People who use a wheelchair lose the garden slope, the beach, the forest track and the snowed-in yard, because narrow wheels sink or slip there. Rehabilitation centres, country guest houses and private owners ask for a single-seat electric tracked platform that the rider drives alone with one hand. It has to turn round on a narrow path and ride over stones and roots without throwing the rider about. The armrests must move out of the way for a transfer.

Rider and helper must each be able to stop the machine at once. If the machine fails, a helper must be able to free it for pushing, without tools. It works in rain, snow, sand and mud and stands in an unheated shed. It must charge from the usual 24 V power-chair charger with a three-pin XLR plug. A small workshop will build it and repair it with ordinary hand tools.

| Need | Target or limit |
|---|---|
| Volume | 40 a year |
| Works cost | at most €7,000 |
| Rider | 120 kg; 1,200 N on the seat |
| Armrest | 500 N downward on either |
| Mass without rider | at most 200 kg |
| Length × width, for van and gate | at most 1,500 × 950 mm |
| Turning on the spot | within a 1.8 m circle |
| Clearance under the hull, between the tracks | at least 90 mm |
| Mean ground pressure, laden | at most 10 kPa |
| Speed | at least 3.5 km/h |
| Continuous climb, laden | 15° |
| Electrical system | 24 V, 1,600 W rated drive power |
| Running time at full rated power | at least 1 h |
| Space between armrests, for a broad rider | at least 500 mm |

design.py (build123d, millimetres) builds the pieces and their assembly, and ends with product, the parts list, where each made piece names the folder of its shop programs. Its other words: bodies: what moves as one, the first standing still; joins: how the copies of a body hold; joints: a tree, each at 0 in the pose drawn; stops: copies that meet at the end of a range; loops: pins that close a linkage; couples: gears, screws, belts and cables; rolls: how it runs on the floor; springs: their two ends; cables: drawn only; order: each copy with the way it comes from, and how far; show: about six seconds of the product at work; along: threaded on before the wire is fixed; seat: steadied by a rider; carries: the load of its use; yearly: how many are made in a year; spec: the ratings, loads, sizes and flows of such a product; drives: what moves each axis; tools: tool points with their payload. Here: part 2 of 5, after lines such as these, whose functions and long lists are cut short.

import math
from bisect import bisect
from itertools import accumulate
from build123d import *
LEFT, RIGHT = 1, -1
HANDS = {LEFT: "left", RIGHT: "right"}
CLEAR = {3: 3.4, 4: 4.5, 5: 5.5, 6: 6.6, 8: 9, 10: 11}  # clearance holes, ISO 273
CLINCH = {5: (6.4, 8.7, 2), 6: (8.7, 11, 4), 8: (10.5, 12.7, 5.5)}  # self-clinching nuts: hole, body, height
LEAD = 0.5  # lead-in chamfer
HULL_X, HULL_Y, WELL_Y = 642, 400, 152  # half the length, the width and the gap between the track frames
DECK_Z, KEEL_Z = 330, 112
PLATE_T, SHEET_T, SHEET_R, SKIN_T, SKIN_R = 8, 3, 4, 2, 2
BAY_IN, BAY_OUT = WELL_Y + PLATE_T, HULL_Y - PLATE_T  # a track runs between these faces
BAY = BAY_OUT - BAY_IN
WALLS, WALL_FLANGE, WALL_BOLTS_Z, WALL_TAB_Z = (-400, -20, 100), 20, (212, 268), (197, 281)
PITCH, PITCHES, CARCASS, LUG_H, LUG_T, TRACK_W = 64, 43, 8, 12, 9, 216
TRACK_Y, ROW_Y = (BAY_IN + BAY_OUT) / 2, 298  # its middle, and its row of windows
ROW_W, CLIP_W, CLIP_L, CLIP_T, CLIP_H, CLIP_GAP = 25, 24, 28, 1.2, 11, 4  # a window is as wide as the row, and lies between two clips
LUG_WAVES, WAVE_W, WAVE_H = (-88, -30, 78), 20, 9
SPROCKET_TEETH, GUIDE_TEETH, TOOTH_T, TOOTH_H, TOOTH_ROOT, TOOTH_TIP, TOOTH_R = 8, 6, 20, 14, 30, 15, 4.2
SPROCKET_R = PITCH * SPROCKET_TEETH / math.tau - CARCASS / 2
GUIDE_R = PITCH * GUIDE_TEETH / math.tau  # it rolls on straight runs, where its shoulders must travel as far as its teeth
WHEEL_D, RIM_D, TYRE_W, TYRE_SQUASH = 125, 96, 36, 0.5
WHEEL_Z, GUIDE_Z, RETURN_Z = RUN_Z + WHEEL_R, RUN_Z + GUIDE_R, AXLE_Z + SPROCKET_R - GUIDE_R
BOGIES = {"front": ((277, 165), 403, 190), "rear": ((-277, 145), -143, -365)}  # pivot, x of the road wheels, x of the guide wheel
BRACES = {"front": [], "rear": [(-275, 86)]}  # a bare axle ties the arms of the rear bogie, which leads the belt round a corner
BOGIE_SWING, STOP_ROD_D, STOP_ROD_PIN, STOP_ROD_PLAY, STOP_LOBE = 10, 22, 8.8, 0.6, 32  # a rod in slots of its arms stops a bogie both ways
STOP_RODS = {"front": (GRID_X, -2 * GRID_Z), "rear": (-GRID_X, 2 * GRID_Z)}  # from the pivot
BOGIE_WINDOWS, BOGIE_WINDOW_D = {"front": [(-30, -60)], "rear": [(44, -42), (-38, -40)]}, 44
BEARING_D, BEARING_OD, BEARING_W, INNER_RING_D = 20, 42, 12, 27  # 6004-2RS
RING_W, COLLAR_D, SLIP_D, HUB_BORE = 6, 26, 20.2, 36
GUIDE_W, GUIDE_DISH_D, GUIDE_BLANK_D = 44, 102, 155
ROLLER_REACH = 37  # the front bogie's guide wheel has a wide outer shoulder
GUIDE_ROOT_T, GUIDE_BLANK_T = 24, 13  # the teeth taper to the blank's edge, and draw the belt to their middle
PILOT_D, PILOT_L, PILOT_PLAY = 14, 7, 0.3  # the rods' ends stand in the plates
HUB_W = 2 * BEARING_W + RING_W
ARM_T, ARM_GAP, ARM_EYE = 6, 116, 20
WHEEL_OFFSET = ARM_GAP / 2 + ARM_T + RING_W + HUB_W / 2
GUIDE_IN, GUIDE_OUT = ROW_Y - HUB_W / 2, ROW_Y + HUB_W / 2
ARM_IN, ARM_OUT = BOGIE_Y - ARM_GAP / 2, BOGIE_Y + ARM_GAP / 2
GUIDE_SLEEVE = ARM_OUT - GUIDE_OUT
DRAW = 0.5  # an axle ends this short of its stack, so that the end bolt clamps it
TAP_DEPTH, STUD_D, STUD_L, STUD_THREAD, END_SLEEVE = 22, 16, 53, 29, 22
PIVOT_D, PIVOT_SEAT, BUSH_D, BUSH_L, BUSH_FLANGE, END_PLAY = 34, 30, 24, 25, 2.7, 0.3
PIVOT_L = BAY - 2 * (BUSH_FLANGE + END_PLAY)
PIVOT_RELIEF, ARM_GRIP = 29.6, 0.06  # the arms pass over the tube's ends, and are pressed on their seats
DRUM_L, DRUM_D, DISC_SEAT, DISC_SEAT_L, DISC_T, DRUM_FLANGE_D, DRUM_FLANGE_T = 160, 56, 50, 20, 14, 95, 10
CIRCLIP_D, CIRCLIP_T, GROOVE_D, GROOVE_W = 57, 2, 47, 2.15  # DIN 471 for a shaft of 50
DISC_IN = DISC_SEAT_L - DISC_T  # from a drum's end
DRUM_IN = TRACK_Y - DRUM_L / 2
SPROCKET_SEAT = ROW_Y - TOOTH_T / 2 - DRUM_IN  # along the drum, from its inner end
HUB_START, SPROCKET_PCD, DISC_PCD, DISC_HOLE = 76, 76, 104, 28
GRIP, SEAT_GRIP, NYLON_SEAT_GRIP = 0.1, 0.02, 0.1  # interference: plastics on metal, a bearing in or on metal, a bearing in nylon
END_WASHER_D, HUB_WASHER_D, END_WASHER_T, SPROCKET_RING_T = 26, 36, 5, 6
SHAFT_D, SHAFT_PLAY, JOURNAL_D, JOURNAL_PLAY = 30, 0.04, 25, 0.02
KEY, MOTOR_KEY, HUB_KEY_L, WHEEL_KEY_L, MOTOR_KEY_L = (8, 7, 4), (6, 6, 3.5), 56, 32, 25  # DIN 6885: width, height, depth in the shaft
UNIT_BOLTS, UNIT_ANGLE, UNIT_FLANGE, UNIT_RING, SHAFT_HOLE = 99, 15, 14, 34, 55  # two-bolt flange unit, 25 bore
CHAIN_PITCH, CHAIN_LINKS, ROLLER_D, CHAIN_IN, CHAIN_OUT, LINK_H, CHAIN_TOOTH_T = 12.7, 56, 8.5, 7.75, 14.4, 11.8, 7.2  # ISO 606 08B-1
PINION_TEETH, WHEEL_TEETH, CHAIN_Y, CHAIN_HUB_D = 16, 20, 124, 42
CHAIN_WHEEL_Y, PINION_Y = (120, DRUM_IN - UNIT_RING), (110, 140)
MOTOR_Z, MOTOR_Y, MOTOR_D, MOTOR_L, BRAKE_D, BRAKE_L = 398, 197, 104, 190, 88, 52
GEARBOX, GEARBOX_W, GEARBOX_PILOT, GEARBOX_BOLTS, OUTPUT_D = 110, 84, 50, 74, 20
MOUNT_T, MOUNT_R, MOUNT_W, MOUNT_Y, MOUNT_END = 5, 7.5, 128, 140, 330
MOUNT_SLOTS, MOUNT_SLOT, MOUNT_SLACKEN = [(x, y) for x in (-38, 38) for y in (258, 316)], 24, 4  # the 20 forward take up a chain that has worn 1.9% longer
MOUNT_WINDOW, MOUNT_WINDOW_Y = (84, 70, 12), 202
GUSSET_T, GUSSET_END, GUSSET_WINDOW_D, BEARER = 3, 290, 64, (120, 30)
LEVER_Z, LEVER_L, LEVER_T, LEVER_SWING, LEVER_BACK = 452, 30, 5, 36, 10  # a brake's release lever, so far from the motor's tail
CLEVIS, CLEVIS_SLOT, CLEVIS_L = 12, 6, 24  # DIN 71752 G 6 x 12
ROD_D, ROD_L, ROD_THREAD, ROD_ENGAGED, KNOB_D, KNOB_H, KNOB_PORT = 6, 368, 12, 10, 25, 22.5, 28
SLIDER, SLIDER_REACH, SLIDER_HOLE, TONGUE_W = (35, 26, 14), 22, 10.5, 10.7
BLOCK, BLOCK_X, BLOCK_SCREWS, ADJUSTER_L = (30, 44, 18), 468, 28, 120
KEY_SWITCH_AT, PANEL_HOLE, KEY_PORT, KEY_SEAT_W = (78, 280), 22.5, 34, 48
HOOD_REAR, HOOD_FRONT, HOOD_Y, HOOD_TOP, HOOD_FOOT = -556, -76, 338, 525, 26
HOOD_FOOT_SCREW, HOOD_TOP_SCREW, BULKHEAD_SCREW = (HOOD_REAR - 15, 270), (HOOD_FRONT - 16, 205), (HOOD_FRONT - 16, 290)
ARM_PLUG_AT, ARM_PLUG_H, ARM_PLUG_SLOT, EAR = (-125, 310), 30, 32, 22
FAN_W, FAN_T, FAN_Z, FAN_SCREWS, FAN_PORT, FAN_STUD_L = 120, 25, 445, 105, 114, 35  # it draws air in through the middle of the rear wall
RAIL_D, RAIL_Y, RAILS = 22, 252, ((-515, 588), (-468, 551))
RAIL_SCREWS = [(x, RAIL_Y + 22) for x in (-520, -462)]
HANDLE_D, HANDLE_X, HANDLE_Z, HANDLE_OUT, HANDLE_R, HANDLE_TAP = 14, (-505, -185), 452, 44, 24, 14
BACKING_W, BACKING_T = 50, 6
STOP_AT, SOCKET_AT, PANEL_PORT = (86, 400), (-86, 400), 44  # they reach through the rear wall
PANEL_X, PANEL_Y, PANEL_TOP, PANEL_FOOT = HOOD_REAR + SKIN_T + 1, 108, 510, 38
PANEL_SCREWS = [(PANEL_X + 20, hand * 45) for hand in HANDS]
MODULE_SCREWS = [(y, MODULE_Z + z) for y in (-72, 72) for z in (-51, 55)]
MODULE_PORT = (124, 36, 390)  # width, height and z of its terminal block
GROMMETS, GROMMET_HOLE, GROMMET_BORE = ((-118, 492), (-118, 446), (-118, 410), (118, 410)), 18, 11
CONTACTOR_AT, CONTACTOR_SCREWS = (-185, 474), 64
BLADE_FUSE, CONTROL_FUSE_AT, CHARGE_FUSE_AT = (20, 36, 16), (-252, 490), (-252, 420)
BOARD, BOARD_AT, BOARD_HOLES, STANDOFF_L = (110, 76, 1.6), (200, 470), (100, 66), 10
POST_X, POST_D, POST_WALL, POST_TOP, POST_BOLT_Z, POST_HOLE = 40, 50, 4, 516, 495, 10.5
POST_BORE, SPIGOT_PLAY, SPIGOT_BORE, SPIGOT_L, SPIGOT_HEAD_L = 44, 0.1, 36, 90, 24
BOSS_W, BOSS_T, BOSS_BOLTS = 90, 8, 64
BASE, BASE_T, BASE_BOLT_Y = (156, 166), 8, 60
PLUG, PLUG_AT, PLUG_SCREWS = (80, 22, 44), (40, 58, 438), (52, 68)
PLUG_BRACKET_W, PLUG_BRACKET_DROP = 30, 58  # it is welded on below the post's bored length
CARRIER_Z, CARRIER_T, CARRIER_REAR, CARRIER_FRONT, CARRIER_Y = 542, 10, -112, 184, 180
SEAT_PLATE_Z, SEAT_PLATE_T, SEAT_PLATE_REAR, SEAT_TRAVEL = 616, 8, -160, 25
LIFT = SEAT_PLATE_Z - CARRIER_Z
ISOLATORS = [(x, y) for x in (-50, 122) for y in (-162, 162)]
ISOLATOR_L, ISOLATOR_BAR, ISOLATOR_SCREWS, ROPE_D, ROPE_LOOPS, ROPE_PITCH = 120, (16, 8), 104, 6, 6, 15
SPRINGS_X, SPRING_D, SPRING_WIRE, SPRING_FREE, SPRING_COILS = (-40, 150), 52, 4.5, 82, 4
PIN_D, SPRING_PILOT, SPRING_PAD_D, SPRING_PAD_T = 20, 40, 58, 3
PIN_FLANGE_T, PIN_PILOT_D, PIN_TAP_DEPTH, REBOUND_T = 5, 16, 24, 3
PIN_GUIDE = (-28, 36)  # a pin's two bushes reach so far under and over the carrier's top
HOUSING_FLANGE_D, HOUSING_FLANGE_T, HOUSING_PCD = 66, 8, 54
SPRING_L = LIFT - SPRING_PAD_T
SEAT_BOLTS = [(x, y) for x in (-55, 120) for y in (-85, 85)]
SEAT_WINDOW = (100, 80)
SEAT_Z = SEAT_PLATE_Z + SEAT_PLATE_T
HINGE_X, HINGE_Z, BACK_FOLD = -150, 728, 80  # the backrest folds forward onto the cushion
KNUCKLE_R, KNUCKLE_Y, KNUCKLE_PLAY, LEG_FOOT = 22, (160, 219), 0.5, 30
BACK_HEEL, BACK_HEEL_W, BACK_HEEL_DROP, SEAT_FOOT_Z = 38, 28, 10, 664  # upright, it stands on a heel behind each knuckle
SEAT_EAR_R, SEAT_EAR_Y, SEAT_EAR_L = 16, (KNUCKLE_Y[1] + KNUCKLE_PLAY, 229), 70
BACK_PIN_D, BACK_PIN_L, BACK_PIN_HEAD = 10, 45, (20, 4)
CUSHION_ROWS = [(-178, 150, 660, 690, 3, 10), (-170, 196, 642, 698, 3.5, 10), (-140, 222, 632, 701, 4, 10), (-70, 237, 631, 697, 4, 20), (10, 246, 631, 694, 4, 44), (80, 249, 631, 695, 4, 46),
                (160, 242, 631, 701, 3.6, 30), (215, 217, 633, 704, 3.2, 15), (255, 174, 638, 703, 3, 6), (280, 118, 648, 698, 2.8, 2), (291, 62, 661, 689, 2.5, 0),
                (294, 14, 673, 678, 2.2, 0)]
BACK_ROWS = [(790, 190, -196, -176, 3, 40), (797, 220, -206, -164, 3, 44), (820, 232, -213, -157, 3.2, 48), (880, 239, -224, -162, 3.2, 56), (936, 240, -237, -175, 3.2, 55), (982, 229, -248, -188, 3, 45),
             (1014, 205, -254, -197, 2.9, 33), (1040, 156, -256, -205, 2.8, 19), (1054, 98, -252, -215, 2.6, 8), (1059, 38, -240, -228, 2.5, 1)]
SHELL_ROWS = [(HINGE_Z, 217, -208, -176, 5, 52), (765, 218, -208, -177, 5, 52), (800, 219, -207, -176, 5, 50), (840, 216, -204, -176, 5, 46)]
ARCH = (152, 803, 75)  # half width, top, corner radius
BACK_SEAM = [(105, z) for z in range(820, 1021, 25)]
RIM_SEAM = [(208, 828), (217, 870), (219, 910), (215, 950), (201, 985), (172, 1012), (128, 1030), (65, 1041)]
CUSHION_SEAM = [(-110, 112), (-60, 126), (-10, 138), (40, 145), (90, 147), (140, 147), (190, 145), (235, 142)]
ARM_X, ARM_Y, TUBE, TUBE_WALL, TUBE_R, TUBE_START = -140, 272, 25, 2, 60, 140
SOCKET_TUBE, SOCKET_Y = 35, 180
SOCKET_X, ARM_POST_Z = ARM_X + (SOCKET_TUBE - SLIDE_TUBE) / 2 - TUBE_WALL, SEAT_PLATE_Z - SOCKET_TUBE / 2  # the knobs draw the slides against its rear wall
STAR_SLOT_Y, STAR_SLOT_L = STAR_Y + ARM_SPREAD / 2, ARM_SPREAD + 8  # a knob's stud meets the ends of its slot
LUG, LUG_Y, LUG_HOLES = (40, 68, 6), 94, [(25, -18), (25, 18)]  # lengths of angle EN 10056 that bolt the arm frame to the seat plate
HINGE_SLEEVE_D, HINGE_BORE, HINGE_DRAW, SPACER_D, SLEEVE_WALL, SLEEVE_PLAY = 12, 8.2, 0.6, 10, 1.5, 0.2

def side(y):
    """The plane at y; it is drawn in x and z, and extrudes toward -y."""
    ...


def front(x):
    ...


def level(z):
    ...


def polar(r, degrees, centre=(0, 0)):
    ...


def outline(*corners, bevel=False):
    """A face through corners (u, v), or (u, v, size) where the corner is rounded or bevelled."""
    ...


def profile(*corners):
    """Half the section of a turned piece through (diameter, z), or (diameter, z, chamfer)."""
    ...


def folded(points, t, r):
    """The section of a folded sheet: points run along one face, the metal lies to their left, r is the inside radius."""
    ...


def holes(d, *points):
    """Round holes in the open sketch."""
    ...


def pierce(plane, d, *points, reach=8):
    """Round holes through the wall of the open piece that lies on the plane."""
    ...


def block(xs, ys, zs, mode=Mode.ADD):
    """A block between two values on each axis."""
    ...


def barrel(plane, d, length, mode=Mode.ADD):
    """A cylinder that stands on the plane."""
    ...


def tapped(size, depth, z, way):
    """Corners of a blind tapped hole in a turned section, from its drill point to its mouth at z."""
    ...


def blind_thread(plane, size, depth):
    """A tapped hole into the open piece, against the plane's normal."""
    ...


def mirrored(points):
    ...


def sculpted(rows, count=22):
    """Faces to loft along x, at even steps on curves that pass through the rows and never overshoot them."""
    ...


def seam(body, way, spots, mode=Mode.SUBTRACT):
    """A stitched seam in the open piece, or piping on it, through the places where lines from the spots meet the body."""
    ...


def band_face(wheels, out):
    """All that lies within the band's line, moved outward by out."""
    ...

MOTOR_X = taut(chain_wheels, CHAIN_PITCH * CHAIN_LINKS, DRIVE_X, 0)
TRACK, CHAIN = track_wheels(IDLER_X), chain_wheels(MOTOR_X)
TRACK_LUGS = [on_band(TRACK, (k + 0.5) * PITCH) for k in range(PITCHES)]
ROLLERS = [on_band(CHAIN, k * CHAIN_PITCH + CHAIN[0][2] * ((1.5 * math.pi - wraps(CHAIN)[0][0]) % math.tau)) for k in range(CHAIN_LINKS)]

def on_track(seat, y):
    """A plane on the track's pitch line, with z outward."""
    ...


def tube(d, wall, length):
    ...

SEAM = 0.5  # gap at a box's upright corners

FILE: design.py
FAN_HOLES = [(u * FAN_SCREWS / 2, FAN_Z + v * FAN_SCREWS / 2) for u in (-1, 1) for v in (-1, 1)]


def make_switch_panel():
    with BuildPart() as panel:
        with BuildSketch(side(0)):
            add(folded([(PANEL_X, PANEL_TOP), (PANEL_X, DECK_Z), (PANEL_X + PANEL_FOOT, DECK_Z)], SHEET_T, SHEET_R))
        extrude(amount=PANEL_Y, both=True)
        pierce(front(PANEL_X), PANEL_HOLE, STOP_AT, SOCKET_AT)
        pierce(front(PANEL_X), FAN_PORT, (0, FAN_Z))
        pierce(front(PANEL_X), 4, *FAN_HOLES)
        pierce(level(DECK_Z), CLEAR[6], *PANEL_SCREWS)
    return panel.part


def make_handle_backing():  # spreads a pull on the handle over the hood's wall
    span = HANDLE_X[1] - HANDLE_X[0]
    with BuildPart() as backing:
        with BuildSketch():
            RectangleRounded(span + BACKING_W, BACKING_W, 8)
            holes(CLEAR[6], (-span / 2, 0), (span / 2, 0))
        extrude(amount=BACKING_T)
    return backing.part


BOARD_POSTS = [(BOARD_AT[0] + u * BOARD_HOLES[0] / 2, BOARD_AT[1] + v * BOARD_HOLES[1] / 2) for u in (-1, 1) for v in (-1, 1)]
CONTACTOR_HOLES = [(CONTACTOR_AT[0] + way * CONTACTOR_SCREWS / 2, CONTACTOR_AT[1]) for way in (-1, 1)]
STUDS = [*CONTACTOR_HOLES, *[(y, z - BLADE_FUSE[1] / 2 - 8) for y, z in (CONTROL_FUSE_AT, CHARGE_FUSE_AT)]]


def make_bulkhead():
    top, rear = HOOD_TOP - SKIN_T, HOOD_FRONT - HOOD_FOOT - SKIN_T
    with BuildPart() as bulkhead:
        with BuildSketch(side(0)):
            add(folded([(rear, DECK_Z), (HOOD_FRONT, DECK_Z), (HOOD_FRONT, top), (rear, top)], SKIN_T, SKIN_R))
        extrude(amount=HOOD_Y - SKIN_T - SKIN_R, both=True)
        for hand in HANDS:  # ears for the arms' plugs
            block((ARM_PLUG_AT[0] - EAR, rear), (hand * (ARM_PLUG_AT[1] - EAR), hand * (HOOD_Y - SKIN_T - SKIN_R)), (top - SKIN_T, top))
        pierce(level(top), 20.5, *mirrored([ARM_PLUG_AT]))
        with BuildSketch(front(HOOD_FRONT)):
            with Locations((0, MODULE_PORT[2])):
                RectangleRounded(MODULE_PORT[0] + 2, MODULE_PORT[1] + 2, 2)
        extrude(amount=-SKIN_T, mode=Mode.SUBTRACT)
        pierce(level(DECK_Z), CLEAR[6], *mirrored([BULKHEAD_SCREW]))
        pierce(level(top), CLINCH[6][0], *mirrored([HOOD_TOP_SCREW]))
        pierce(front(HOOD_FRONT), CLEAR[5], *MODULE_SCREWS)
        pierce(front(HOOD_FRONT), GROMMET_HOLE, *GROMMETS)
        pierce(front(HOOD_FRONT), 5, *STUDS)
        pierce(front(HOOD_FRONT), 4.2, *BOARD_POSTS)
    return bulkhead.part


def rail_bracket(hand):
    (top_x, top_z), (low_x, low_z) = RAILS
    with BuildPart() as bracket:
        with BuildSketch(front(top_x - 20)):
            add(folded([(RAIL_Y, HOOD_TOP + 16), (RAIL_Y, HOOD_TOP), (RAIL_Y + 34, HOOD_TOP)], SHEET_T, SHEET_R))
        extrude(amount=low_x - top_x + 40)
        with BuildSketch(side(RAIL_Y + SHEET_T)):
            add(outline((top_x - 20, HOOD_TOP + 16), (low_x + 20, HOOD_TOP + 16), (low_x + 20, low_z + 15, 12), (top_x + 18, low_z + 15, 6), (top_x + 15, top_z + 15, 14), (top_x - 20, top_z + 15, 14)))
        extrude(amount=SHEET_T)
        pierce(side(RAIL_Y), CLEAR[8], *RAILS)
        pierce(level(HOOD_TOP), CLEAR[6], *RAIL_SCREWS)
        if hand == RIGHT:
            mirror(about=Plane.XZ, mode=Mode.REPLACE)
    return bracket.part


def make_left_rail_bracket():
    return rail_bracket(LEFT)


def make_right_rail_bracket():
    return rail_bracket(RIGHT)


def rail():
    with BuildPart() as bar:
        with BuildSketch(Plane.XZ):
            add(profile(*tapped(8, TAP_DEPTH, -RAIL_Y, 1), (RAIL_D, -RAIL_Y, LEAD), (RAIL_D, RAIL_Y, LEAD), *tapped(8, TAP_DEPTH, RAIL_Y, -1)[::-1]))
        revolve(axis=Axis.Z)
    return bar.part


def make_upper_rail():
    return rail()


def make_lower_rail():
    return rail()


def make_handle():
    span = HANDLE_X[1] - HANDLE_X[0]
    with BuildPart() as handle:
        with BuildLine():
            FilletPolyline((0, 0, 0), (0, 0, HANDLE_OUT), (span, 0, HANDLE_OUT), (span, 0, 0), radius=HANDLE_R)
        with BuildSketch():
            Circle(HANDLE_D / 2)
        sweep()
        for x in (0, span):
            blind_thread(Plane((x, 0, 0), z_dir=(0, 0, -1)), 6, HANDLE_TAP)
    return handle.part


# ---------------------------------------------------------------- tracks

def make_left_track():
    row, half, top = ROW_Y - TRACK_Y, TRACK_W / 2, CARCASS / 2 + LUG_H
    with BuildPart() as lug:  # a wavy bar each side of the crossbar that carries the clip
        with BuildSketch(level(1)):
            for start, end in ((-half + 1, row - ROW_W / 2 - 2), (row + ROW_W / 2 + 2, half - 1)):
                line = [(0, start), *[p for y in LUG_WAVES if start < y < end for p in ((0, y - WAVE_W * 0.8), (WAVE_H, y), (0, y + WAVE_W * 0.8))], (0, end)]
                add(outline(*[(u + LUG_T / 2, y) for u, y in line], *[(u - LUG_T / 2, y) for u, y in line[::-1]]))
        extrude(amount=top - 1)
        block((CLIP_T - CLIP_L / 2, CLIP_L / 2 - CLIP_T), (row - ROW_W / 2 - 4, row + ROW_W / 2 + 4), (CLIP_T - CARCASS / 2, CLIP_H - CLIP_T - CARCASS / 2))
    with BuildPart() as track:
        with BuildSketch(side(0)):
            add(band_face(TRACK, CARCASS / 2))
            add(band_face(TRACK, -CARCASS / 2), mode=Mode.SUBTRACT)
        extrude(amount=half, both=True)
        block((-2 * HULL_X, 2 * HULL_X), (row - ROW_W / 2, row + ROW_W / 2), (0, DECK_Z), Mode.SUBTRACT)
        with Locations(*[on_track(seat, 0) for seat in TRACK_LUGS]):
            add(lug.part)
    return track.part


def make_right_track():
    with BuildPart() as track:
        add(make_left_track())
        mirror(about=Plane.XZ, mode=Mode.REPLACE)
    return track.part


def make_track_clips():
    """A clip is folded round each crossbar through the windows, so that the teeth drive on steel. Its back is flush with the belt's inside."""
    with BuildPart() as clip:
        with BuildSketch(side(0)):
            with Locations((0, (CLIP_H - CARCASS) / 2)):
                RectangleRounded(CLIP_L, CLIP_H, 2)
                Rectangle(CLIP_L - 2 * CLIP_T, CLIP_H - 2 * CLIP_T, mode=Mode.SUBTRACT)
                Rectangle(CLIP_GAP, CLIP_H, align=(Align.CENTER, Align.MIN), mode=Mode.SUBTRACT)
        extrude(amount=CLIP_W / 2, both=True)
    with BuildPart() as row:
        with Locations(*[on_track(seat, 0) for seat in TRACK_LUGS]):
            add(clip.part)
    return row.part


# ---------------------------------------------------------------- wheels

def toothed(r, teeth):
    """The outline of a wheel whose teeth run in the track's windows; one tooth points along x."""
    foot = math.sqrt(r * r - TOOTH_ROOT ** 2 / 4)
    with BuildSketch() as wheel:
        Circle(r)
        with PolarLocations(0, teeth):
            add(outline((foot - 1, -TOOTH_ROOT / 2 - 0.5), (r + TOOTH_H, -TOOTH_TIP / 2, 4), (r + TOOTH_H, TOOTH_TIP / 2, 4), (foot - 1, TOOTH_ROOT / 2 + 0.5)))
        fillet([v for v in wheel.vertices() if abs(math.hypot(v.X, v.Y) - r) < 0.01 and abs(v.Y) > 0.01], TOOTH_R)
    return wheel.sketch


def bearing_seats(length, grip=SEAT_GRIP):
    """Corners of a bore with a 6004 seat at each end, from +z to -z."""
    end, seat = length / 2, BEARING_OD - grip
    return [(seat, end, LEAD), (seat, end - BEARING_W), (HUB_BORE, end - BEARING_W), (HUB_BORE, BEARING_W - end), (seat, BEARING_W - end), (seat, -end, LEAD)]


def guide_section(reach):
    """Half the section of a guide wheel before its teeth are cut; its outer shoulder ends at z = reach."""
    face = lambda end: [(GUIDE_DISH_D - 8, HUB_W / 2), (GUIDE_DISH_D, end), (2 * GUIDE_R, end, 1), (2 * GUIDE_R, GUIDE_ROOT_T / 2), (GUIDE_BLANK_D, GUIDE_BLANK_T / 2)]
    return profile(*bearing_seats(HUB_W, NYLON_SEAT_GRIP), *[(d, -z, *c) for d, z, *c in face(GUIDE_W / 2)], *face(reach)[::-1])


def guide_wheel(reach):
    """Cast nylon, swollen in water before it is turned. Its shoulders roll on the belt each side of the windows, and the rib between its bearings keeps it in place."""
    with BuildPart() as wheel:
        with BuildSketch(Plane.XZ):
            add(guide_section(reach))
        revolve(axis=Axis.Z)
        extrude(toothed(GUIDE_R, GUIDE_TEETH), amount=GUIDE_W, both=True, mode=Mode.INTERSECT)
    return wheel.part


def make_guide_wheel():
    return guide_wheel(GUIDE_W / 2)


def make_guide_roller():
    return guide_wheel(ROLLER_REACH)


SPROCKET_SCREWS = [polar(SPROCKET_PCD / 2, 45 + 90 * k) for k in range(4)]


def make_sprocket():
    with BuildPart() as sprocket:
        with BuildSketch():
            add(toothed(SPROCKET_R, SPROCKET_TEETH))
            holes(DRUM_D, (0, 0))
            holes(CLEAR[8], *SPROCKET_SCREWS)
        extrude(amount=TOOTH_T)
    return sprocket.part


def make_sprocket_ring():  # spreads the bolts' load on the nylon
    with BuildPart() as clamp:
        with BuildSketch():
            Circle(DRUM_FLANGE_D / 2)
            holes(DRUM_D + 0.5, (0, 0))
            holes(CLEAR[8], *SPROCKET_SCREWS)
        extrude(amount=SPROCKET_RING_T)
    return clamp.part


def make_disc():
    with BuildPart() as disc:
        with BuildSketch(Plane.XZ):
            add(profile((DISC_SEAT, 0, 1), (2 * SPROCKET_R, 0, 2), (2 * SPROCKET_R, DISC_T, 2), (DISC_SEAT, DISC_T, 1)))
        revolve(axis=Axis.Z)
        with PolarLocations(DISC_PCD / 2, 6):
            Hole(DISC_HOLE / 2)
    return disc.part


def make_wheel_rim():
    half, r = HUB_W / 2, RIM_D / 2
    with BuildPart() as rim:
        with BuildSketch(Plane.XZ):
            face = [(50, half, 1), (52, 6), (RIM_D - 14, 6), (RIM_D - 8, half + 1, 1), (RIM_D, half + 1, 1)]
            add(profile(*bearing_seats(HUB_W), *[(d, -z, *c) for d, z, *c in face], *face[::-1]))
        revolve(axis=Axis.Z)
        with PolarLocations(r - 14, 6):  # pressed ribs
            Box(20, 7, 22)
    return rim.part


def make_tyre():
    with BuildPart() as tyre:
        with BuildSketch(Plane.XZ):
            add(outline((RIM_D / 2, -TYRE_W / 2, 1), (WHEEL_D / 2, -TYRE_W / 2, 8), (WHEEL_D / 2, TYRE_W / 2, 8), (RIM_D / 2, TYRE_W / 2, 1)))
        revolve(axis=Axis.Z)
    return tyre.part


def ring(bore, outside, length, edge=LEAD):
    with BuildPart() as piece:
        with BuildSketch(Plane.XZ):
            add(profile((bore, 0, edge), (outside, 0, edge), (outside, length, edge), (bore, length, edge)))
        revolve(axis=Axis.Z)
    return piece.part


def make_inner_ring():
    return ring(BEARING_D, INNER_RING_D, BEARING_W, 0.3)


def make_outer_ring():
    return ring(INNER_RING_D + 0.2, BEARING_OD, BEARING_W, 0.3)


def make_distance_ring():
    return ring(SLIP_D, COLLAR_D, RING_W)


def make_guide_sleeve():
    return ring(SLIP_D, COLLAR_D, GUIDE_SLEEVE)


def make_end_sleeve():
    return ring(STUD_D + SLEEVE_PLAY, COLLAR_D, END_SLEEVE)


def make_return_sleeve():
    return ring(SLIP_D, COLLAR_D, BAY_OUT - GUIDE_OUT)


def make_idler_sleeve():
    return ring(SLIP_D, COLLAR_D, DRUM_IN - BAY_IN)


# ---------------------------------------------------------------- axles

def thick_washer(d):
    with BuildPart() as washer:
        with BuildSketch():
            Circle(d / 2)
            holes(8.5, (0, 0))
        extrude(amount=END_WASHER_T)
    return washer.part


def make_end_washer():
    return thick_washer(END_WASHER_D)


def make_hub_washer():
    return thick_washer(HUB_WASHER_D)


def axle(start, end, collar=None, size=8, pilots=False):
    """An axle of 20 from start to end, tapped at both ends, with a collar between two places; pilots reach on into the plates."""
    middle = [(BEARING_D, start, LEAD), (BEARING_D, end, LEAD)]
    if collar:
        low, high = collar
        middle[1:1] = [(BEARING_D, low), (COLLAR_D, low, LEAD), (COLLAR_D, high, LEAD), (BEARING_D, high)]
        middle = middle[2:] if low == start else middle
    if pilots:
        middle = [(PILOT_D, start - PILOT_L, LEAD), (PILOT_D, start), *middle, (PILOT_D, end), (PILOT_D, end + PILOT_L, LEAD)]
        start, end = start - PILOT_L, end + PILOT_L
    with BuildPart() as piece:
        with BuildSketch(Plane.XZ):
            add(profile(*tapped(size, TAP_DEPTH, start, 1), *middle, *tapped(size, TAP_DEPTH, end, -1)[::-1]))
        revolve(axis=Axis.Z)
    return piece.part


def make_pivot_rod():
    return axle(0, BAY, pilots=True)


def make_tie_rod():
    return axle(0, BAY, pilots=True)


def make_wheel_axle():
    end = WHEEL_OFFSET + HUB_W / 2 - DRAW
    return axle(-end, end, (-ARM_GAP / 2, ARM_GAP / 2))


def make_guide_axle():
    """Its shoulders set the arms apart. Its ends are threaded M16, and reach out through sleeves to where a spanner meets them under the plates."""
    start, collar, end = -STUD_L, GUIDE_IN - ARM_IN, ARM_GAP + STUD_L
    with BuildPart() as piece:
        with BuildSketch(Plane.XZ):
            add(profile((0, start), (STUD_D, start, 1.5), (STUD_D, 0), (COLLAR_D, 0, LEAD), (COLLAR_D, collar, LEAD), (BEARING_D, collar), (BEARING_D, ARM_GAP, LEAD), (STUD_D, ARM_GAP), (STUD_D, end, 1.5), (4, end), (0, end - 2)))
        revolve(axis=Axis.Z)
    return piece.part


def make_return_axle():
    return axle(0, BAY - DRAW, (0, GUIDE_IN - BAY_IN), pilots=True)


def make_idler_axle():
    return axle(-BAY / 2, BAY / 2, (BEARING_W - DRUM_L / 2, DRUM_L / 2 - BEARING_W), 10)


# ---------------------------------------------------------------- bogies

def bogie_arm(which, seat=PIVOT_SEAT):
    (x, z), wheel_x, guide_x = BOGIES[which]
    wheel_eye, guide_eye, stop = (wheel_x - x, WHEEL_Z - z), (guide_x - x, GUIDE_Z - z), STOP_RODS[which]
    crown = (*stop, STOP_LOBE) if stop[1] > 0 else (0, 0, ARM_EYE + 7)
    reach, toward = math.hypot(*stop), math.degrees(math.atan2(stop[1], stop[0]))
    swing = BOGIE_SWING - math.degrees(STOP_ROD_PLAY / 2 / reach)
    with BuildPart() as arm:
        with BuildSketch(side(0)):
            add(band_face([crown, *[(u, v, ARM_EYE) for u, v in sorted([wheel_eye, guide_eye])]], 0))
            SlotArc(Edge.make_three_point_arc(*[polar(reach, toward + turn) for turn in (-swing, 0, swing)]), STOP_ROD_D + STOP_ROD_PLAY, mode=Mode.SUBTRACT)
            holes(BOGIE_WINDOW_D, *BOGIE_WINDOWS[which])
            holes(seat, (0, 0))
            holes(BEARING_D + 0.3, wheel_eye)
            holes(STUD_D + 0.3, guide_eye, *[(u - x, v - z) for u, v in BRACES[which]])
        extrude(amount=ARM_T / 2, both=True)
    return arm.part


def make_front_bogie_arm():
    return bogie_arm("front")


def make_rear_bogie_arm():
    return bogie_arm("rear")


def make_pivot_tube():
    """z runs outward from its middle; the inner arm's shoulder lies nearer to it than the outer arm's."""
    end, seat = PIVOT_L / 2, PIVOT_SEAT + ARM_GRIP
    half = lambda shoulder: [(BUSH_D - 2, end - BUSH_L - 2), (BUSH_D, end - BUSH_L - 2), (BUSH_D, end, LEAD), (PIVOT_RELIEF, end, LEAD),
                             (PIVOT_RELIEF, shoulder + ARM_T + 2), (seat, shoulder + ARM_T + 1), (seat, shoulder), (PIVOT_D, shoulder, LEAD)]
    with BuildPart() as tube:
        with BuildSketch(Plane.XZ):
            add(profile(*half(ARM_OUT - TRACK_Y), *[(d, -z, *c) for d, z, *c in half(TRACK_Y - ARM_IN)[::-1]]))
        revolve(axis=Axis.Z)
    return tube.part


def make_stop_rod():
    """Its ends stand in holes of the two plates, which shut it in."""
    length = BAY - END_PLAY
    with BuildPart() as rod:
        with BuildSketch(Plane.XZ):
            add(profile((0, -PILOT_L), (STOP_ROD_PIN, -PILOT_L, LEAD), (STOP_ROD_PIN, 0), (STOP_ROD_D, 0, LEAD), (STOP_ROD_D, length, LEAD), (STOP_ROD_PIN, length), (STOP_ROD_PIN, length + PILOT_L, LEAD), (0, length + PILOT_L)))
        revolve(axis=Axis.Z)
    return rod.part


def make_pivot_bush():
    with BuildPart() as bush:
        with BuildSketch(Plane.XZ):
            add(profile((SLIP_D, -BUSH_L, 0.3), (BUSH_D + GRIP, -BUSH_L, LEAD), (BUSH_D + GRIP, 0), (PIVOT_D, 0), (PIVOT_D, BUSH_FLANGE, LEAD), (SLIP_D, BUSH_FLANGE, LEAD)))
        revolve(axis=Axis.Z)
    return bush.part


# ---------------------------------------------------------------- drums that carry a sprocket and two discs

LAND_D = DISC_SEAT + GRIP
DISC_LAND = [(LAND_D, 0, 1), (LAND_D, DISC_IN - GROOVE_W), (GROOVE_D, DISC_IN - GROOVE_W), (GROOVE_D, DISC_IN), (LAND_D, DISC_IN), (LAND_D, DISC_SEAT_L)]
INNER_DISC_SEAT = [*DISC_LAND, (DRUM_D, DISC_SEAT_L, LEAD)]


def make_circlip():
    """It keeps a disc against its shoulder when the nylon has swollen."""
    with BuildPart() as clip:
        with BuildSketch():
            Circle(CIRCLIP_D / 2)
            with Locations(*[(GROOVE_D / 2 + 2.5, way * 7) for way in (-1, 1)]):
                Circle(4.5)
                Circle(1.25, mode=Mode.SUBTRACT)
            Circle(GROOVE_D / 2, mode=Mode.SUBTRACT)
            Rectangle(CIRCLIP_D, 6, align=(Align.MIN, Align.CENTER), mode=Mode.SUBTRACT)
        extrude(amount=CIRCLIP_T)
    return clip.part


def drum_outside():
    """Corners of a drum from its flange to its outer end; z runs from the inner end."""
    back = SPROCKET_SEAT - DRUM_FLANGE_T
    return [(DRUM_D, back), (DRUM_FLANGE_D, back, LEAD), (DRUM_FLANGE_D, SPROCKET_SEAT, LEAD), (DRUM_D - 0.1, SPROCKET_SEAT), (DRUM_D - 0.1, DRUM_L - DISC_SEAT_L, LEAD),
            *[(d, DRUM_L - z, *c) for d, z, *c in DISC_LAND[::-1]]]


def keyway_depth(bore, key):
    return bore / 2 + key[1] - key[2] + 0.3


def keyway(bore, key, start, end):
    """A keyway through the open hub, toward x."""
    block((0, keyway_depth(bore, key)), (-key[0] / 2, key[0] / 2), (start, end), Mode.SUBTRACT)


def key_seat(d, key, length, z):
    """A pocket for a key in the open shaft, toward x."""
    with Locations(Plane((d / 2 - key[2], 0, z), x_dir=(0, 0, 1), z_dir=(1, 0, 0))):
        add(parallel_key(key, length), mode=Mode.SUBTRACT)


def make_idler_drum():
    with BuildPart() as drum:
        with BuildSketch(Plane.XZ):
            add(profile(*INNER_DISC_SEAT, *drum_outside(), *[(d, z + DRUM_L / 2, *c) for d, z, *c in bearing_seats(DRUM_L)]))
        revolve(axis=Axis.Z)
        pierce(level(SPROCKET_SEAT), 8, *SPROCKET_SCREWS, reach=DRUM_FLANGE_T)  # tapped M8
    return drum.part


def make_drive_hub():
    with BuildPart() as hub:
        with BuildSketch(Plane.XZ):
            add(profile((SHAFT_D, HUB_START, LEAD), (DRUM_D, HUB_START, LEAD), *drum_outside(), (SHAFT_D, DRUM_L, LEAD)))
        revolve(axis=Axis.Z)
        pierce(level(SPROCKET_SEAT), 8, *SPROCKET_SCREWS, reach=DRUM_FLANGE_T)  # tapped M8
        keyway(SHAFT_D, KEY, HUB_START, DRUM_L)
    return hub.part


def make_drive_sleeve():
    with BuildPart() as sleeve:
        with BuildSketch(Plane.XZ):
            add(profile((SHAFT_D, 0, LEAD), *INNER_DISC_SEAT, (DRUM_D, HUB_START, LEAD), (SHAFT_D, HUB_START, LEAD)))
        revolve(axis=Axis.Z)
        keyway(SHAFT_D, KEY, 0, HUB_START)
    return sleeve.part


# ---------------------------------------------------------------- drive

HUB_KEYS_Z, WHEEL_KEY_Z = (HUB_START / 2, (HUB_START + DRUM_L) / 2), sum(CHAIN_WHEEL_Y) / 2 - DRUM_IN


def make_drive_shaft():
    start, end = CHAIN_WHEEL_Y[0] + DRAW - DRUM_IN, DRUM_L + UNIT_RING - DRAW
    body, journal = SHAFT_D - SHAFT_PLAY, JOURNAL_D - JOURNAL_PLAY
    with BuildPart() as shaft:
        with BuildSketch(Plane.XZ):
            add(profile(*tapped(8, TAP_DEPTH, start, 1), (journal, start, 1), (journal, 0), (body, 0, LEAD), (body, DRUM_L, LEAD), (journal, DRUM_L), (journal, end, 1),
                        *tapped(8, TAP_DEPTH, end, -1)[::-1]))
        revolve(axis=Axis.Z)
        for z in HUB_KEYS_Z:
            key_seat(SHAFT_D, KEY, HUB_KEY_L, z)
        key_seat(JOURNAL_D, KEY, WHEEL_KEY_L, WHEEL_KEY_Z)
    return shaft.part


def parallel_key(key, length):
    with BuildPart() as piece:
        with BuildSketch():
            SlotOverall(length, key[0])
        extrude(amount=key[1])
    return piece.part


def make_flange_housing():
    with BuildPart() as housing:
        with BuildSketch():
            add(band_face([(UNIT_BOLTS / 2, 0, 14), (0, 0, 34), (-UNIT_BOLTS / 2, 0, 14), (0, 0, 34)], 0))
            holes(CLEAR[10], (UNIT_BOLTS / 2, 0), (-UNIT_BOLTS / 2, 0))
        extrude(amount=UNIT_FLANGE)
        barrel(level(0), 66, 27)
        chamfer(housing.edges().group_by(Axis.Z)[-1], 3)
        barrel(level(0), UNIT_RING + 0.2, 27, Mode.SUBTRACT)
        barrel(level(0), 52, 7, Mode.SUBTRACT)
    return housing.part


def make_flange_insert():
    return ring(JOURNAL_D, UNIT_RING, UNIT_RING)


def chain_wheel(teeth, bore, key, ends):
    """An 08B plate wheel with its hub; z = 0 is the chain's middle, and a roller's seat lies toward x."""
    r = CHAIN_PITCH * teeth / math.tau
    with BuildPart() as wheel:
        with BuildSketch():
            Circle(r + 3.6)
            with PolarLocations(r, teeth):
                Circle(ROLLER_D / 2 + 0.1, mode=Mode.SUBTRACT)
                add(outline((-1.4, -4), (5, -6.4), (5, 6.4), (-1.4, 4)), mode=Mode.SUBTRACT)
        extrude(amount=CHAIN_TOOTH_T / 2, both=True)
        start, end = (y - CHAIN_Y for y in ends)
        barrel(level(start), CHAIN_HUB_D, end - start)
        barrel(level(start), bore, end - start, Mode.SUBTRACT)
        keyway(bore, key, start, end)
    return wheel.part


def make_chain_wheel():
    return chain_wheel(WHEEL_TEETH, JOURNAL_D, KEY, CHAIN_WHEEL_Y)


def make_pinion():
    return chain_wheel(PINION_TEETH, OUTPUT_D, MOTOR_KEY, PINION_Y)


def make_chain():
    with BuildPart() as chain:
        with BuildSketch(side(CHAIN_OUT / 2), side(-CHAIN_IN / 2)):  # link plates as two bands
            add(band_face(CHAIN, LINK_H / 2))
            add(band_face(CHAIN, -LINK_H / 2), mode=Mode.SUBTRACT)
        extrude(amount=(CHAIN_OUT - CHAIN_IN) / 2)
        with BuildSketch(side(0)):
            with Locations(*[seat[:2] for seat in ROLLERS]):
                Circle(ROLLER_D / 2)
        extrude(amount=CHAIN_OUT / 2 + 1, both=True)
    return chain.part


GEARBOX_HOLES = [(u * GEARBOX_BOLTS / 2, v * GEARBOX_BOLTS / 2) for u in (-1, 1) for v in (-1, 1)]
GEARBOX_Y = MOUNT_Y + MOUNT_T

def make_motor_bracket():
    with BuildPart() as bracket:
        with BuildSketch(front(0)):
            add(folded([(MOUNT_Y, MOTOR_Z + GEARBOX / 2), (MOUNT_Y, DECK_Z), (MOUNT_END, DECK_Z)], MOUNT_T, MOUNT_R))
        extrude(amount=MOUNT_W / 2, both=True)
        pierce(side(MOUNT_Y), GEARBOX_PILOT + 0.4, (0, MOTOR_Z))
        pierce(side(MOUNT_Y), CLEAR[8], *[(u, MOTOR_Z + v) for u, v in GEARBOX_HOLES])
        with BuildSketch(level(DECK_Z)):  # the slots tighten the chain
            with Locations(*MOUNT_SLOTS):
                SlotCenterToCenter(MOUNT_SLOT, CLEAR[8])
            with Locations((0, MOUNT_WINDOW_Y)):
                RectangleRounded(*MOUNT_WINDOW)
        extrude(amount=MOUNT_T, mode=Mode.SUBTRACT)
    return bracket.part


def make_motor_gusset():
    """It braces the bracket against the chain's pull, and guides the brake's release rod."""
    web, foot, relief = GEARBOX_Y, DECK_Z + MOUNT_T, MOUNT_R + 1
    with BuildPart() as gusset:
        with BuildSketch(front(0)):
            add(outline((web, foot + relief), (web + relief, foot), (GUSSET_END, foot), (GUSSET_END, foot + 10), (MOTOR_Y + 10, ROD_Z + 12, 10), (MOTOR_Y - 10, ROD_Z + 12, 10), (web, MOTOR_Z + GEARBOX / 2)))
            holes(GUSSET_WINDOW_D, (MOTOR_Y, MOTOR_Z))
            holes(CLEAR[ROD_D], (MOTOR_Y, ROD_Z))
        extrude(amount=GUSSET_T / 2, both=True)
    return gusset.part


def make_motor_bearer():
    """A channel across the underside of a fender, which the motor's bracket is bolted to; z = 0 is its top."""
    (width, depth), half, relief = BEARER, BAY / 2 - SHEET_T - SEAM, SHEET_R + 2 * SHEET_T
    with BuildPart() as bearer:
        with BuildSketch(side(0)):
            add(folded([(width / 2, -depth), (width / 2, 0), (-width / 2, 0), (-width / 2, -depth)], SHEET_T, SHEET_R))
        extrude(amount=half - SHEET_R, both=True)
        for x in (width / 2 - SHEET_T, -width / 2):
            block((x, x + SHEET_T), (-half, half), (-depth, -relief))
        pierce(level(0), CLINCH[8][0], *[(x, y - TRACK_Y) for x, y in MOUNT_SLOTS])
    return bearer.part


def make_gearbox():
    """z = 0 is its mounting face, and the motor lies toward x."""
    with BuildPart() as box:
        with BuildSketch():
            RectangleRounded(GEARBOX, GEARBOX, 18)
        extrude(amount=GEARBOX_W)
        fillet(box.edges().group_by(Axis.Z)[-1], 8)
        barrel(level(1 - MOUNT_T), GEARBOX_PILOT, GEARBOX_W + 2 * MOUNT_T)
        barrel(Plane((GEARBOX / 2 - 20, 0, MOTOR_Y - GEARBOX_Y), z_dir=(1, 0, 0)), MOTOR_D - 6, 36)
        barrel(level(-MOUNT_T), JOURNAL_D + 0.2, 70, Mode.SUBTRACT)
        for u, v in GEARBOX_HOLES:
            barrel(Plane((u, v, 0)), 8, 18, Mode.SUBTRACT)
    return box.part


OUTPUT_KEY_Z = sum(PINION_Y) / 2 - GEARBOX_Y


def make_output_shaft():
    start, shoulder = PINION_Y[0] + DRAW - GEARBOX_Y, PINION_Y[1] - GEARBOX_Y
    with BuildPart() as shaft:
        with BuildSketch(Plane.XZ):
            add(profile((0, start + TAP_DEPTH), (8, start + TAP_DEPTH), (8, start), (OUTPUT_D - SHAFT_PLAY, start, LEAD), (OUTPUT_D - SHAFT_PLAY, shoulder), (JOURNAL_D, shoulder), (JOURNAL_D, 64), (0, 64)))
        revolve(axis=Axis.Z)
        key_seat(OUTPUT_D, MOTOR_KEY, MOTOR_KEY_L, OUTPUT_KEY_Z)
    return shaft.part


MOTOR_START, MOTOR_PLUG = MOTOR_X + GEARBOX / 2 + 16, MOTOR_L - 50
LEVER_X = MOTOR_START + MOTOR_L + LEVER_BACK
CLEVIS_X, ROD_Z = polar(LEVER_L, 90 - LEVER_SWING / 2, (LEVER_X, LEVER_Z))


def make_motor():
    """Along z from the gearbox's flange; its terminal box lies toward x."""
    with BuildPart() as motor:
        with BuildSketch(Plane.XZ):
            add(profile((0, 0), (MOTOR_D, 0, 2), (MOTOR_D, 14), (MOTOR_D - 3, 14), (MOTOR_D - 3, MOTOR_L - 34), (MOTOR_D, MOTOR_L - 34), (MOTOR_D, MOTOR_L, 4), (0, MOTOR_L)))
        revolve(axis=Axis.Z)
        for hand in HANDS:  # brush caps
            barrel(Plane((0, 0, MOTOR_L - 18), z_dir=(0, hand, 0)), 20, MOTOR_D / 2 + 5)
        block((MOTOR_D / 2 - 8, MOTOR_D / 2 + 18), (-18, 18), (MOTOR_PLUG - 18, MOTOR_PLUG + 14))
    return motor.part


def make_brake():
    pivot = LEVER_Z - MOTOR_Z
    with BuildPart() as brake:
        with BuildSketch(Plane.XZ):
            add(profile((0, 0), (BRAKE_D, 0), (BRAKE_D, BRAKE_L, 6), (0, BRAKE_L)))
        revolve(axis=Axis.Z)
        for hand in HANDS:  # ears of the release lever
            block((BRAKE_D / 2 - 4, pivot + 7), (hand * CLEVIS_SLOT / 2, hand * (CLEVIS_SLOT / 2 + 4)), (LEVER_BACK - 7, LEVER_BACK + 7))
        pierce(side(0), ROD_D + 0.2, (pivot, LEVER_BACK))
        block((BRAKE_D / 2 - 4, BRAKE_D / 2 + 12), (-8, 8), (26, 42))
    return brake.part


def make_brake_lever():
    """Pulled back, its cam lifts the brake and goes over centre; its switch then opens the brake's circuit, so that the chair can't be driven."""
    with BuildPart() as lever:
        with BuildSketch():
            SlotCenterPoint((LEVER_L / 2, 0), (LEVER_L, 0), 12)
            holes(ROD_D + 0.2, (LEVER_L, 0))
        extrude(amount=LEVER_T / 2, both=True)
        Cylinder(ROD_D / 2, CLEVIS_SLOT + 8)
    return lever.part


def make_clevis():
    """Along z from its pin, which lies along y."""
    with BuildPart() as clevis:
        block((-CLEVIS / 2, CLEVIS / 2), (-CLEVIS / 2, CLEVIS / 2), (-7, CLEVIS_L - 6))
        barrel(level(0), CLEVIS - 2, CLEVIS_L)
        block((-CLEVIS, CLEVIS), (-CLEVIS_SLOT / 2, CLEVIS_SLOT / 2), (-CLEVIS, CLEVIS), Mode.SUBTRACT)
        barrel(level(CLEVIS), ROD_D, CLEVIS_L, Mode.SUBTRACT)
        pierce(side(0), ROD_D + 0.1, (0, 0))
    return clevis.part


def make_release_rod():
    with BuildPart() as rod:
        barrel(level(0), ROD_D, ROD_L)
        chamfer(rod.edges().filter_by(GeomType.CIRCLE), LEAD)
    return rod.part


def make_release_knob():
    with BuildPart() as knob:
        with Locations((0, 0, KNOB_H - KNOB_D / 2)):
            Sphere(KNOB_D / 2)
        split(bisect_by=Plane.XY)
        barrel(level(0), ROD_D, ROD_THREAD, Mode.SUBTRACT)
    return knob.part


# ---------------------------------------------------------------- tensioner

def make_slider():
    length, width, t = SLIDER
    with BuildPart() as slider:
        with BuildSketch():
            add(outline((-SLIDER_REACH, -width / 2, 2), (length - SLIDER_REACH, -width / 2, 10), (length - SLIDER_REACH, width / 2, 10), (-SLIDER_REACH, width / 2, 2)))
            holes(SLIDER_HOLE, (0, 0))
        extrude(amount=t)
        with BuildSketch():  # a tongue that runs in the plate's slot and ends short of the axle, so that the bolt clamps the plate
            add(outline((2 - SLIDER_REACH, -TONGUE_W / 2, TONGUE_W / 2), (-6, -TONGUE_W / 2, 1), (-6, TONGUE_W / 2, 1), (2 - SLIDER_REACH, TONGUE_W / 2, TONGUE_W / 2)))
        extrude(amount=-PILOT_L)
    return slider.part


def make_adjuster_block():
    length, width, t = BLOCK
    with BuildPart() as piece:
        with BuildSketch():
            Rectangle(length, width)
            holes(CLEAR[6], (0, BLOCK_SCREWS / 2), (0, -BLOCK_SCREWS / 2))
        extrude(amount=t)
        pierce(front(0), 8, (0, t / 2), reach=length)  # tapped M8
    return piece.part


# ---------------------------------------------------------------- seat post and springing

POST_BOLTS = mirrored([(x, BASE_BOLT_Y) for x in WALLS[1:]])
POST_FOOT = DECK_Z + BASE_T
BOSS_HOLES = [(u * BOSS_BOLTS / 2, v * BOSS_BOLTS / 2) for u in (-1, 1) for v in (-1, 1)]


def make_post_base():
    with BuildPart() as base:
        with BuildSketch():
            RectangleRounded(*BASE, 10)
            holes(CLEAR[10], *[(x - POST_X, y) for x, y in POST_BOLTS])
            holes(12, (0, 0))  # drain
        extrude(amount=BASE_T)
    return base.part


def make_post():
    """Its top is bored for the spigot, whose head stands on it."""
    length, raw = POST_TOP - POST_FOOT, POST_D - 2 * POST_WALL
    with BuildPart() as post:
        with BuildSketch(Plane.XZ):
            add(profile((raw, 0), (POST_D, 0), (POST_D, length), (POST_BORE, length, LEAD), (POST_BORE, length - SPIGOT_L - 2), (raw, length - SPIGOT_L - 4)))
        revolve(axis=Axis.Z)
        pierce(side(0), POST_HOLE, (0, POST_BOLT_Z - POST_FOOT), reach=POST_D)
    return post.part


def make_spigot():
    """z = 0 is the shoulder that carries the seat; the cross bolt only keeps it from turning and lifting."""
    stem = POST_BORE - SPIGOT_PLAY
    with BuildPart() as spigot:
        with BuildSketch(Plane.XZ):
            add(profile((SPIGOT_BORE, -SPIGOT_L), (stem, -SPIGOT_L, 1), (stem, 0), (POST_D, 0), (POST_D, SPIGOT_HEAD_L, 1), (SPIGOT_BORE, SPIGOT_HEAD_L)))
        revolve(axis=Axis.Z)
        pierce(side(0), POST_HOLE, (0, POST_BOLT_Z - POST_TOP), reach=POST_D)
    return spigot.part


def make_boss():  # the spigot's flange, which the carrier is bolted to
    with BuildPart() as boss:
        with BuildSketch():
            RectangleRounded(BOSS_W, BOSS_W, 12)
            holes(POST_D + PILOT_PLAY, (0, 0))
            holes(CLEAR[8], *BOSS_HOLES)
        extrude(amount=BOSS_T)
    return boss.part


def make_plug_bracket():
    face = PLUG_AT[1] - PLUG[1] / 2
    with BuildPart() as bracket:
        with BuildSketch(level(-PLUG_BRACKET_DROP)):
            add(folded([(PLUG_SCREWS[1] + 10, face), (POST_X - SHEET_T / 2, face), (POST_X - SHEET_T / 2, POST_D / 2)], SHEET_T, SHEET_T))
        extrude(amount=PLUG_BRACKET_W)
        block((PLUG_SCREWS[0] - 6, PLUG_SCREWS[1] + 10), (face - SHEET_T, face), (-PLUG_BRACKET_DROP, PLUG_BRACKET_W / 2))
        pierce(side(face), CLEAR[4], *[(x, 0) for x in PLUG_SCREWS], reach=4)
    return bracket.part


LUG_X = SOCKET_X + SOCKET_TUBE / 2
LUG_BOLTS = mirrored([(LUG_X + x, LUG_Y + y) for x, y in LUG_HOLES])
HOUSING_SCREWS = [polar(HOUSING_PCD / 2, 45 + 90 * k) for k in range(4)]
HOUSING_HOLES = [(x + u, v) for x in SPRINGS_X for u, v in HOUSING_SCREWS]
ISOLATOR_HOLES = [(x + way * ISOLATOR_SCREWS / 2, y) for x, y in ISOLATORS for way in (-1, 1)]


def make_carrier():
    with BuildPart() as carrier:
        with BuildSketch():
            add(outline(*[(x, y, 12) for x, y in ((CARRIER_REAR, -CARRIER_Y), (CARRIER_FRONT, -CARRIER_Y), (CARRIER_FRONT, CARRIER_Y), (CARRIER_REAR, CARRIER_Y))]))
            with Locations(*SEAT_BOLTS):  # a spanner reaches the seat's bolts through these
                RectangleRounded(SEAT_WINDOW[0] - 20, SEAT_WINDOW[1], 20, mode=Mode.SUBTRACT)
            holes(CLEAR[6], *ISOLATOR_HOLES)
            holes(SPRING_PILOT + PILOT_PLAY, *[(x, 0) for x in SPRINGS_X])
            holes(6, *HOUSING_HOLES)  # tapped M6
            holes(POST_D + PILOT_PLAY, (POST_X, 0))
            holes(CLEAR[8], *[(POST_X + x, y) for x, y in BOSS_HOLES])
        extrude(amount=-CARRIER_T)
    return carrier.part


def make_seat_plate():
    with BuildPart() as plate:
        with BuildSketch():
            add(outline(*[(x, y, 12) for x, y in ((SEAT_PLATE_REAR, -CARRIER_Y), (CARRIER_FRONT, -CARRIER_Y), (CARRIER_FRONT, CARRIER_Y), (SEAT_PLATE_REAR, CARRIER_Y))]))
            with Locations((POST_X, 0)):
                RectangleRounded(SEAT_WINDOW[0], 3 * SEAT_WINDOW[1], 20, mode=Mode.SUBTRACT)
            holes(CLEAR[6], *ISOLATOR_HOLES)
            holes(CLEAR[8], *SEAT_BOLTS, *LUG_BOLTS)
            holes(PIN_PILOT_D + PILOT_PLAY, *[(x, 0) for x in SPRINGS_X])
        extrude(amount=SEAT_PLATE_T)
    return plate.part


def make_isolator_rope():
    """Loops of wire rope, held in the inner halves of two clamp bars."""
    width, t = ISOLATOR_BAR
    half = ROPE_LOOPS * ROPE_PITCH / 2
    with BuildPart() as rope:
        for z in (t, LIFT - 2 * t):
            block((-half, half), (-width / 2, width / 2), (z, z + t))
        with Locations(*[Plane((ROPE_PITCH * (k + 0.5) - half, 0, LIFT / 2), x_dir=(0, 0, 1), z_dir=(1, 0, 0)) for k in range(ROPE_LOOPS)]):
            Torus((LIFT - 3 * t) / 2 + 0.5, ROPE_D / 2)
    return rope.part


def make_isolator_bar():
    width, t = ISOLATOR_BAR
    with BuildPart() as bar:
        with BuildSketch():
            Rectangle(ISOLATOR_L, width)
            holes(6, (-ISOLATOR_SCREWS / 2, 0), (ISOLATOR_SCREWS / 2, 0))
        extrude(amount=t)
    return bar.part


def make_seat_spring():
    return tube(SPRING_D, SPRING_WIRE, SPRING_L)


def make_guide_pin():
    """Its flange is clamped to the seat plate, which its pilot stands in, and centres the spring."""
    length = LIFT - PIN_GUIDE[0] + REBOUND_T
    flange, top = length - PIN_FLANGE_T, length + PILOT_L
    with BuildPart() as pin:
        with BuildSketch(Plane.XZ):
            add(profile(*tapped(8, TAP_DEPTH, 0, 1), (PIN_D, 0, 1), (PIN_D, flange, 1), (SPRING_PILOT, flange, 1), (SPRING_PILOT, length, LEAD), (PIN_PILOT_D, length), (PIN_PILOT_D, top, LEAD),
                        *tapped(10, PIN_TAP_DEPTH, top, -1)[::-1]))
        revolve(axis=Axis.Z)
    return pin.part


def make_pin_housing():
    """It is screwed under the carrier, reaches up into the spring, and holds a bush at each end; z = 0 is the carrier's top."""
    foot, top, flange = PIN_GUIDE[0] + BUSH_FLANGE, PIN_GUIDE[1] - BUSH_FLANGE, -CARRIER_T - HOUSING_FLANGE_T
    with BuildPart() as housing:
        with BuildSketch(Plane.XZ):
            add(profile((BUSH_D, foot, LEAD), (SPRING_PILOT, foot, 1), (SPRING_PILOT, flange), (HOUSING_FLANGE_D, flange, LEAD), (HOUSING_FLANGE_D, -CARRIER_T, LEAD), (SPRING_PILOT, -CARRIER_T),
                        (SPRING_PILOT, top, 2), (BUSH_D, top, LEAD)))
        revolve(axis=Axis.Z)
        pierce(level(flange), CLEAR[6], *HOUSING_SCREWS, reach=HOUSING_FLANGE_T)
    return housing.part


def make_spring_pad():
    return make_washer(SPRING_PILOT + 0.4, SPRING_PAD_D, SPRING_PAD_T)


def make_rebound_washer():  # the seat's upper stop
    return make_washer(PIN_D + 0.4, HUB_WASHER_D, REBOUND_T)


BUFFER_L = LIFT - PIN_FLANGE_T - PIN_GUIDE[1] - SEAT_TRAVEL


def make_buffer():
    return ring(PIN_D - 0.4, SPRING_PILOT - 2, BUFFER_L, 2)


# ---------------------------------------------------------------- seat

UPRIGHT = Plane((0, 0, 0), x_dir=(0, 0, 1), z_dir=(1, 0, 0))


def leg_foot(length, angle=0):
    """The side of a leg's knuckle and of the flat front above it, folded forward by angle."""
    return band_face([(HINGE_X, HINGE_Z, KNUCKLE_R), (*polar(length, 90 - angle, (HINGE_X, HINGE_Z)), KNUCKLE_R)], 0)


def make_cushion():
    """Its pan has a cradle and an ear at each rear corner, in which the backrest's legs turn."""
    (inner, outer), ledge, rear, ahead = KNUCKLE_Y, HINGE_Z - BACK_HEEL_DROP, HINGE_X - BACK_HEEL - 2, HINGE_X + KNUCKLE_R + 6
    ear_foot = SEAT_FOOT_Z + SEAT_EAR_R
    with BuildPart() as cushion:
        pad = loft(sculpted(CUSHION_ROWS, 28))
        for hand in HANDS:
            seam(pad, (0, 0, -1), [(x, hand * y, 800) for x, y in CUSHION_SEAM])
        for hand in HANDS:
            with BuildSketch(level(SEAT_FOOT_Z)):
                add(outline(*[(x, hand * y, r) for x, y, r in ((rear, inner - 8, 8), (rear, inner + BACK_HEEL_W + 4, 8), (HINGE_X - SEAT_EAR_R + 2, outer + 4, 0), (ahead, outer + 4, 0), (ahead, inner - 8, 8))]))
            extrude(amount=ledge - SEAT_FOOT_Z)
            with BuildSketch(side(hand * sum(KNUCKLE_Y) / 2)):  # folded, a leg lies on the cradle's ramp
                add(leg_foot(2 * LEG_FOOT, BACK_FOLD))
                with Locations((HINGE_X, HINGE_Z)):
                    Circle(KNUCKLE_R + KNUCKLE_PLAY)
            extrude(amount=(outer - inner) / 2 + 2 * KNUCKLE_PLAY, both=True, mode=Mode.SUBTRACT)
            with BuildSketch(side(hand * SEAT_EAR_Y[0])):
                add(band_face([(HINGE_X, HINGE_Z, SEAT_EAR_R), (HINGE_X, ear_foot, SEAT_EAR_R), (HINGE_X + SEAT_EAR_L, ear_foot, SEAT_EAR_R)], 0))
                holes(BACK_PIN_D, (HINGE_X, HINGE_Z))
            extrude(amount=hand * (SEAT_EAR_Y[0] - SEAT_EAR_Y[1]))
        for x, y in SEAT_BOLTS:
            barrel(Plane((x, y, SEAT_Z)), 30, 30)
            barrel(Plane((x, y, SEAT_Z)), 8, 22, Mode.SUBTRACT)
        for x in SPRINGS_X:  # hollows in the pan
            barrel(Plane((x, 0, SEAT_Z)), SPRING_D + 14, 16, Mode.SUBTRACT)
    return cushion.part


def make_backrest():
    (half, top, r), (inner, outer), ledge = ARCH, KNUCKLE_Y, HINGE_Z - BACK_HEEL_DROP
    with BuildPart() as back:
        pad = loft([UPRIGHT * face for face in sculpted(BACK_ROWS)])
        for line in (BACK_SEAM, [(-y, z) for y, z in BACK_SEAM], RIM_SEAM + [(-y, z) for y, z in RIM_SEAM[::-1]]):
            seam(pad, (-1, 0, 0), [(0, y, z) for y, z in line])
        loft([UPRIGHT * face for face in sculpted(SHELL_ROWS, 5)])
        with BuildSketch(front(0)):
            add(outline((-half - 6, HINGE_Z - 20), (half + 6, HINGE_Z - 20), (half - 22, top, r), (22 - half, top, r)))
        extrude(amount=-300, mode=Mode.SUBTRACT)
        for hand in HANDS:
            with BuildSketch(side(hand * inner)):
                add(leg_foot(LEG_FOOT))
            extrude(amount=hand * (inner - outer))
            with BuildSketch(side(hand * inner)):
                add(outline((HINGE_X, ledge), (HINGE_X, HINGE_Z + LEG_FOOT), (HINGE_X - KNUCKLE_R + 4, HINGE_Z + LEG_FOOT + 10), (HINGE_X - BACK_HEEL, HINGE_Z, 10), (HINGE_X - BACK_HEEL, ledge)))
            extrude(amount=-hand * BACK_HEEL_W)
            barrel(Plane((HINGE_X, hand * SEAT_EAR_Y[1], HINGE_Z), z_dir=(0, -hand, 0)), BACK_PIN_D + SLEEVE_PLAY, BACK_PIN_L + 1, Mode.SUBTRACT)
    return back.part


def make_backrest_pivot():
    """A pan-head pin that is fast in the ear."""
    head, height = BACK_PIN_HEAD
    with BuildPart() as pin:
        with BuildSketch(Plane.XZ):
            add(profile((0, -BACK_PIN_L), (BACK_PIN_D, -BACK_PIN_L, LEAD), (BACK_PIN_D, 0), (head, 0), (head, height, 2), (0, height)))
        revolve(axis=Axis.Z)
        with BuildSketch(level(height)):
            RegularPolygon(3, 6, major_radius=False)
        extrude(amount=-height, mode=Mode.SUBTRACT)
    return pin.part


# ---------------------------------------------------------------- armrests; what turns is drawn about the hinge

def square_tube(size, start, end, wall=TUBE_WALL):
    with BuildPart() as piece:
        with BuildSketch(front(start)):
            RectangleRounded(size, size, 1.5 * wall)
            RectangleRounded(size - 2 * wall, size - 2 * wall, 0.5 * wall, mode=Mode.SUBTRACT)
        extrude(amount=end - start)
    return piece.part


def make_socket_tube():
    """Along x; its slotted wall lies toward y."""
    with BuildPart() as socket:
        add(square_tube(SOCKET_TUBE, -SOCKET_Y, SOCKET_Y))
        with BuildSketch(side(SOCKET_TUBE / 2)):
            with Locations((-STAR_SLOT_Y, 0), (STAR_SLOT_Y, 0)):
                SlotOverall(STAR_SLOT_L, CLEAR[8])
        extrude(amount=TUBE_WALL, mode=Mode.SUBTRACT)
    return socket.part
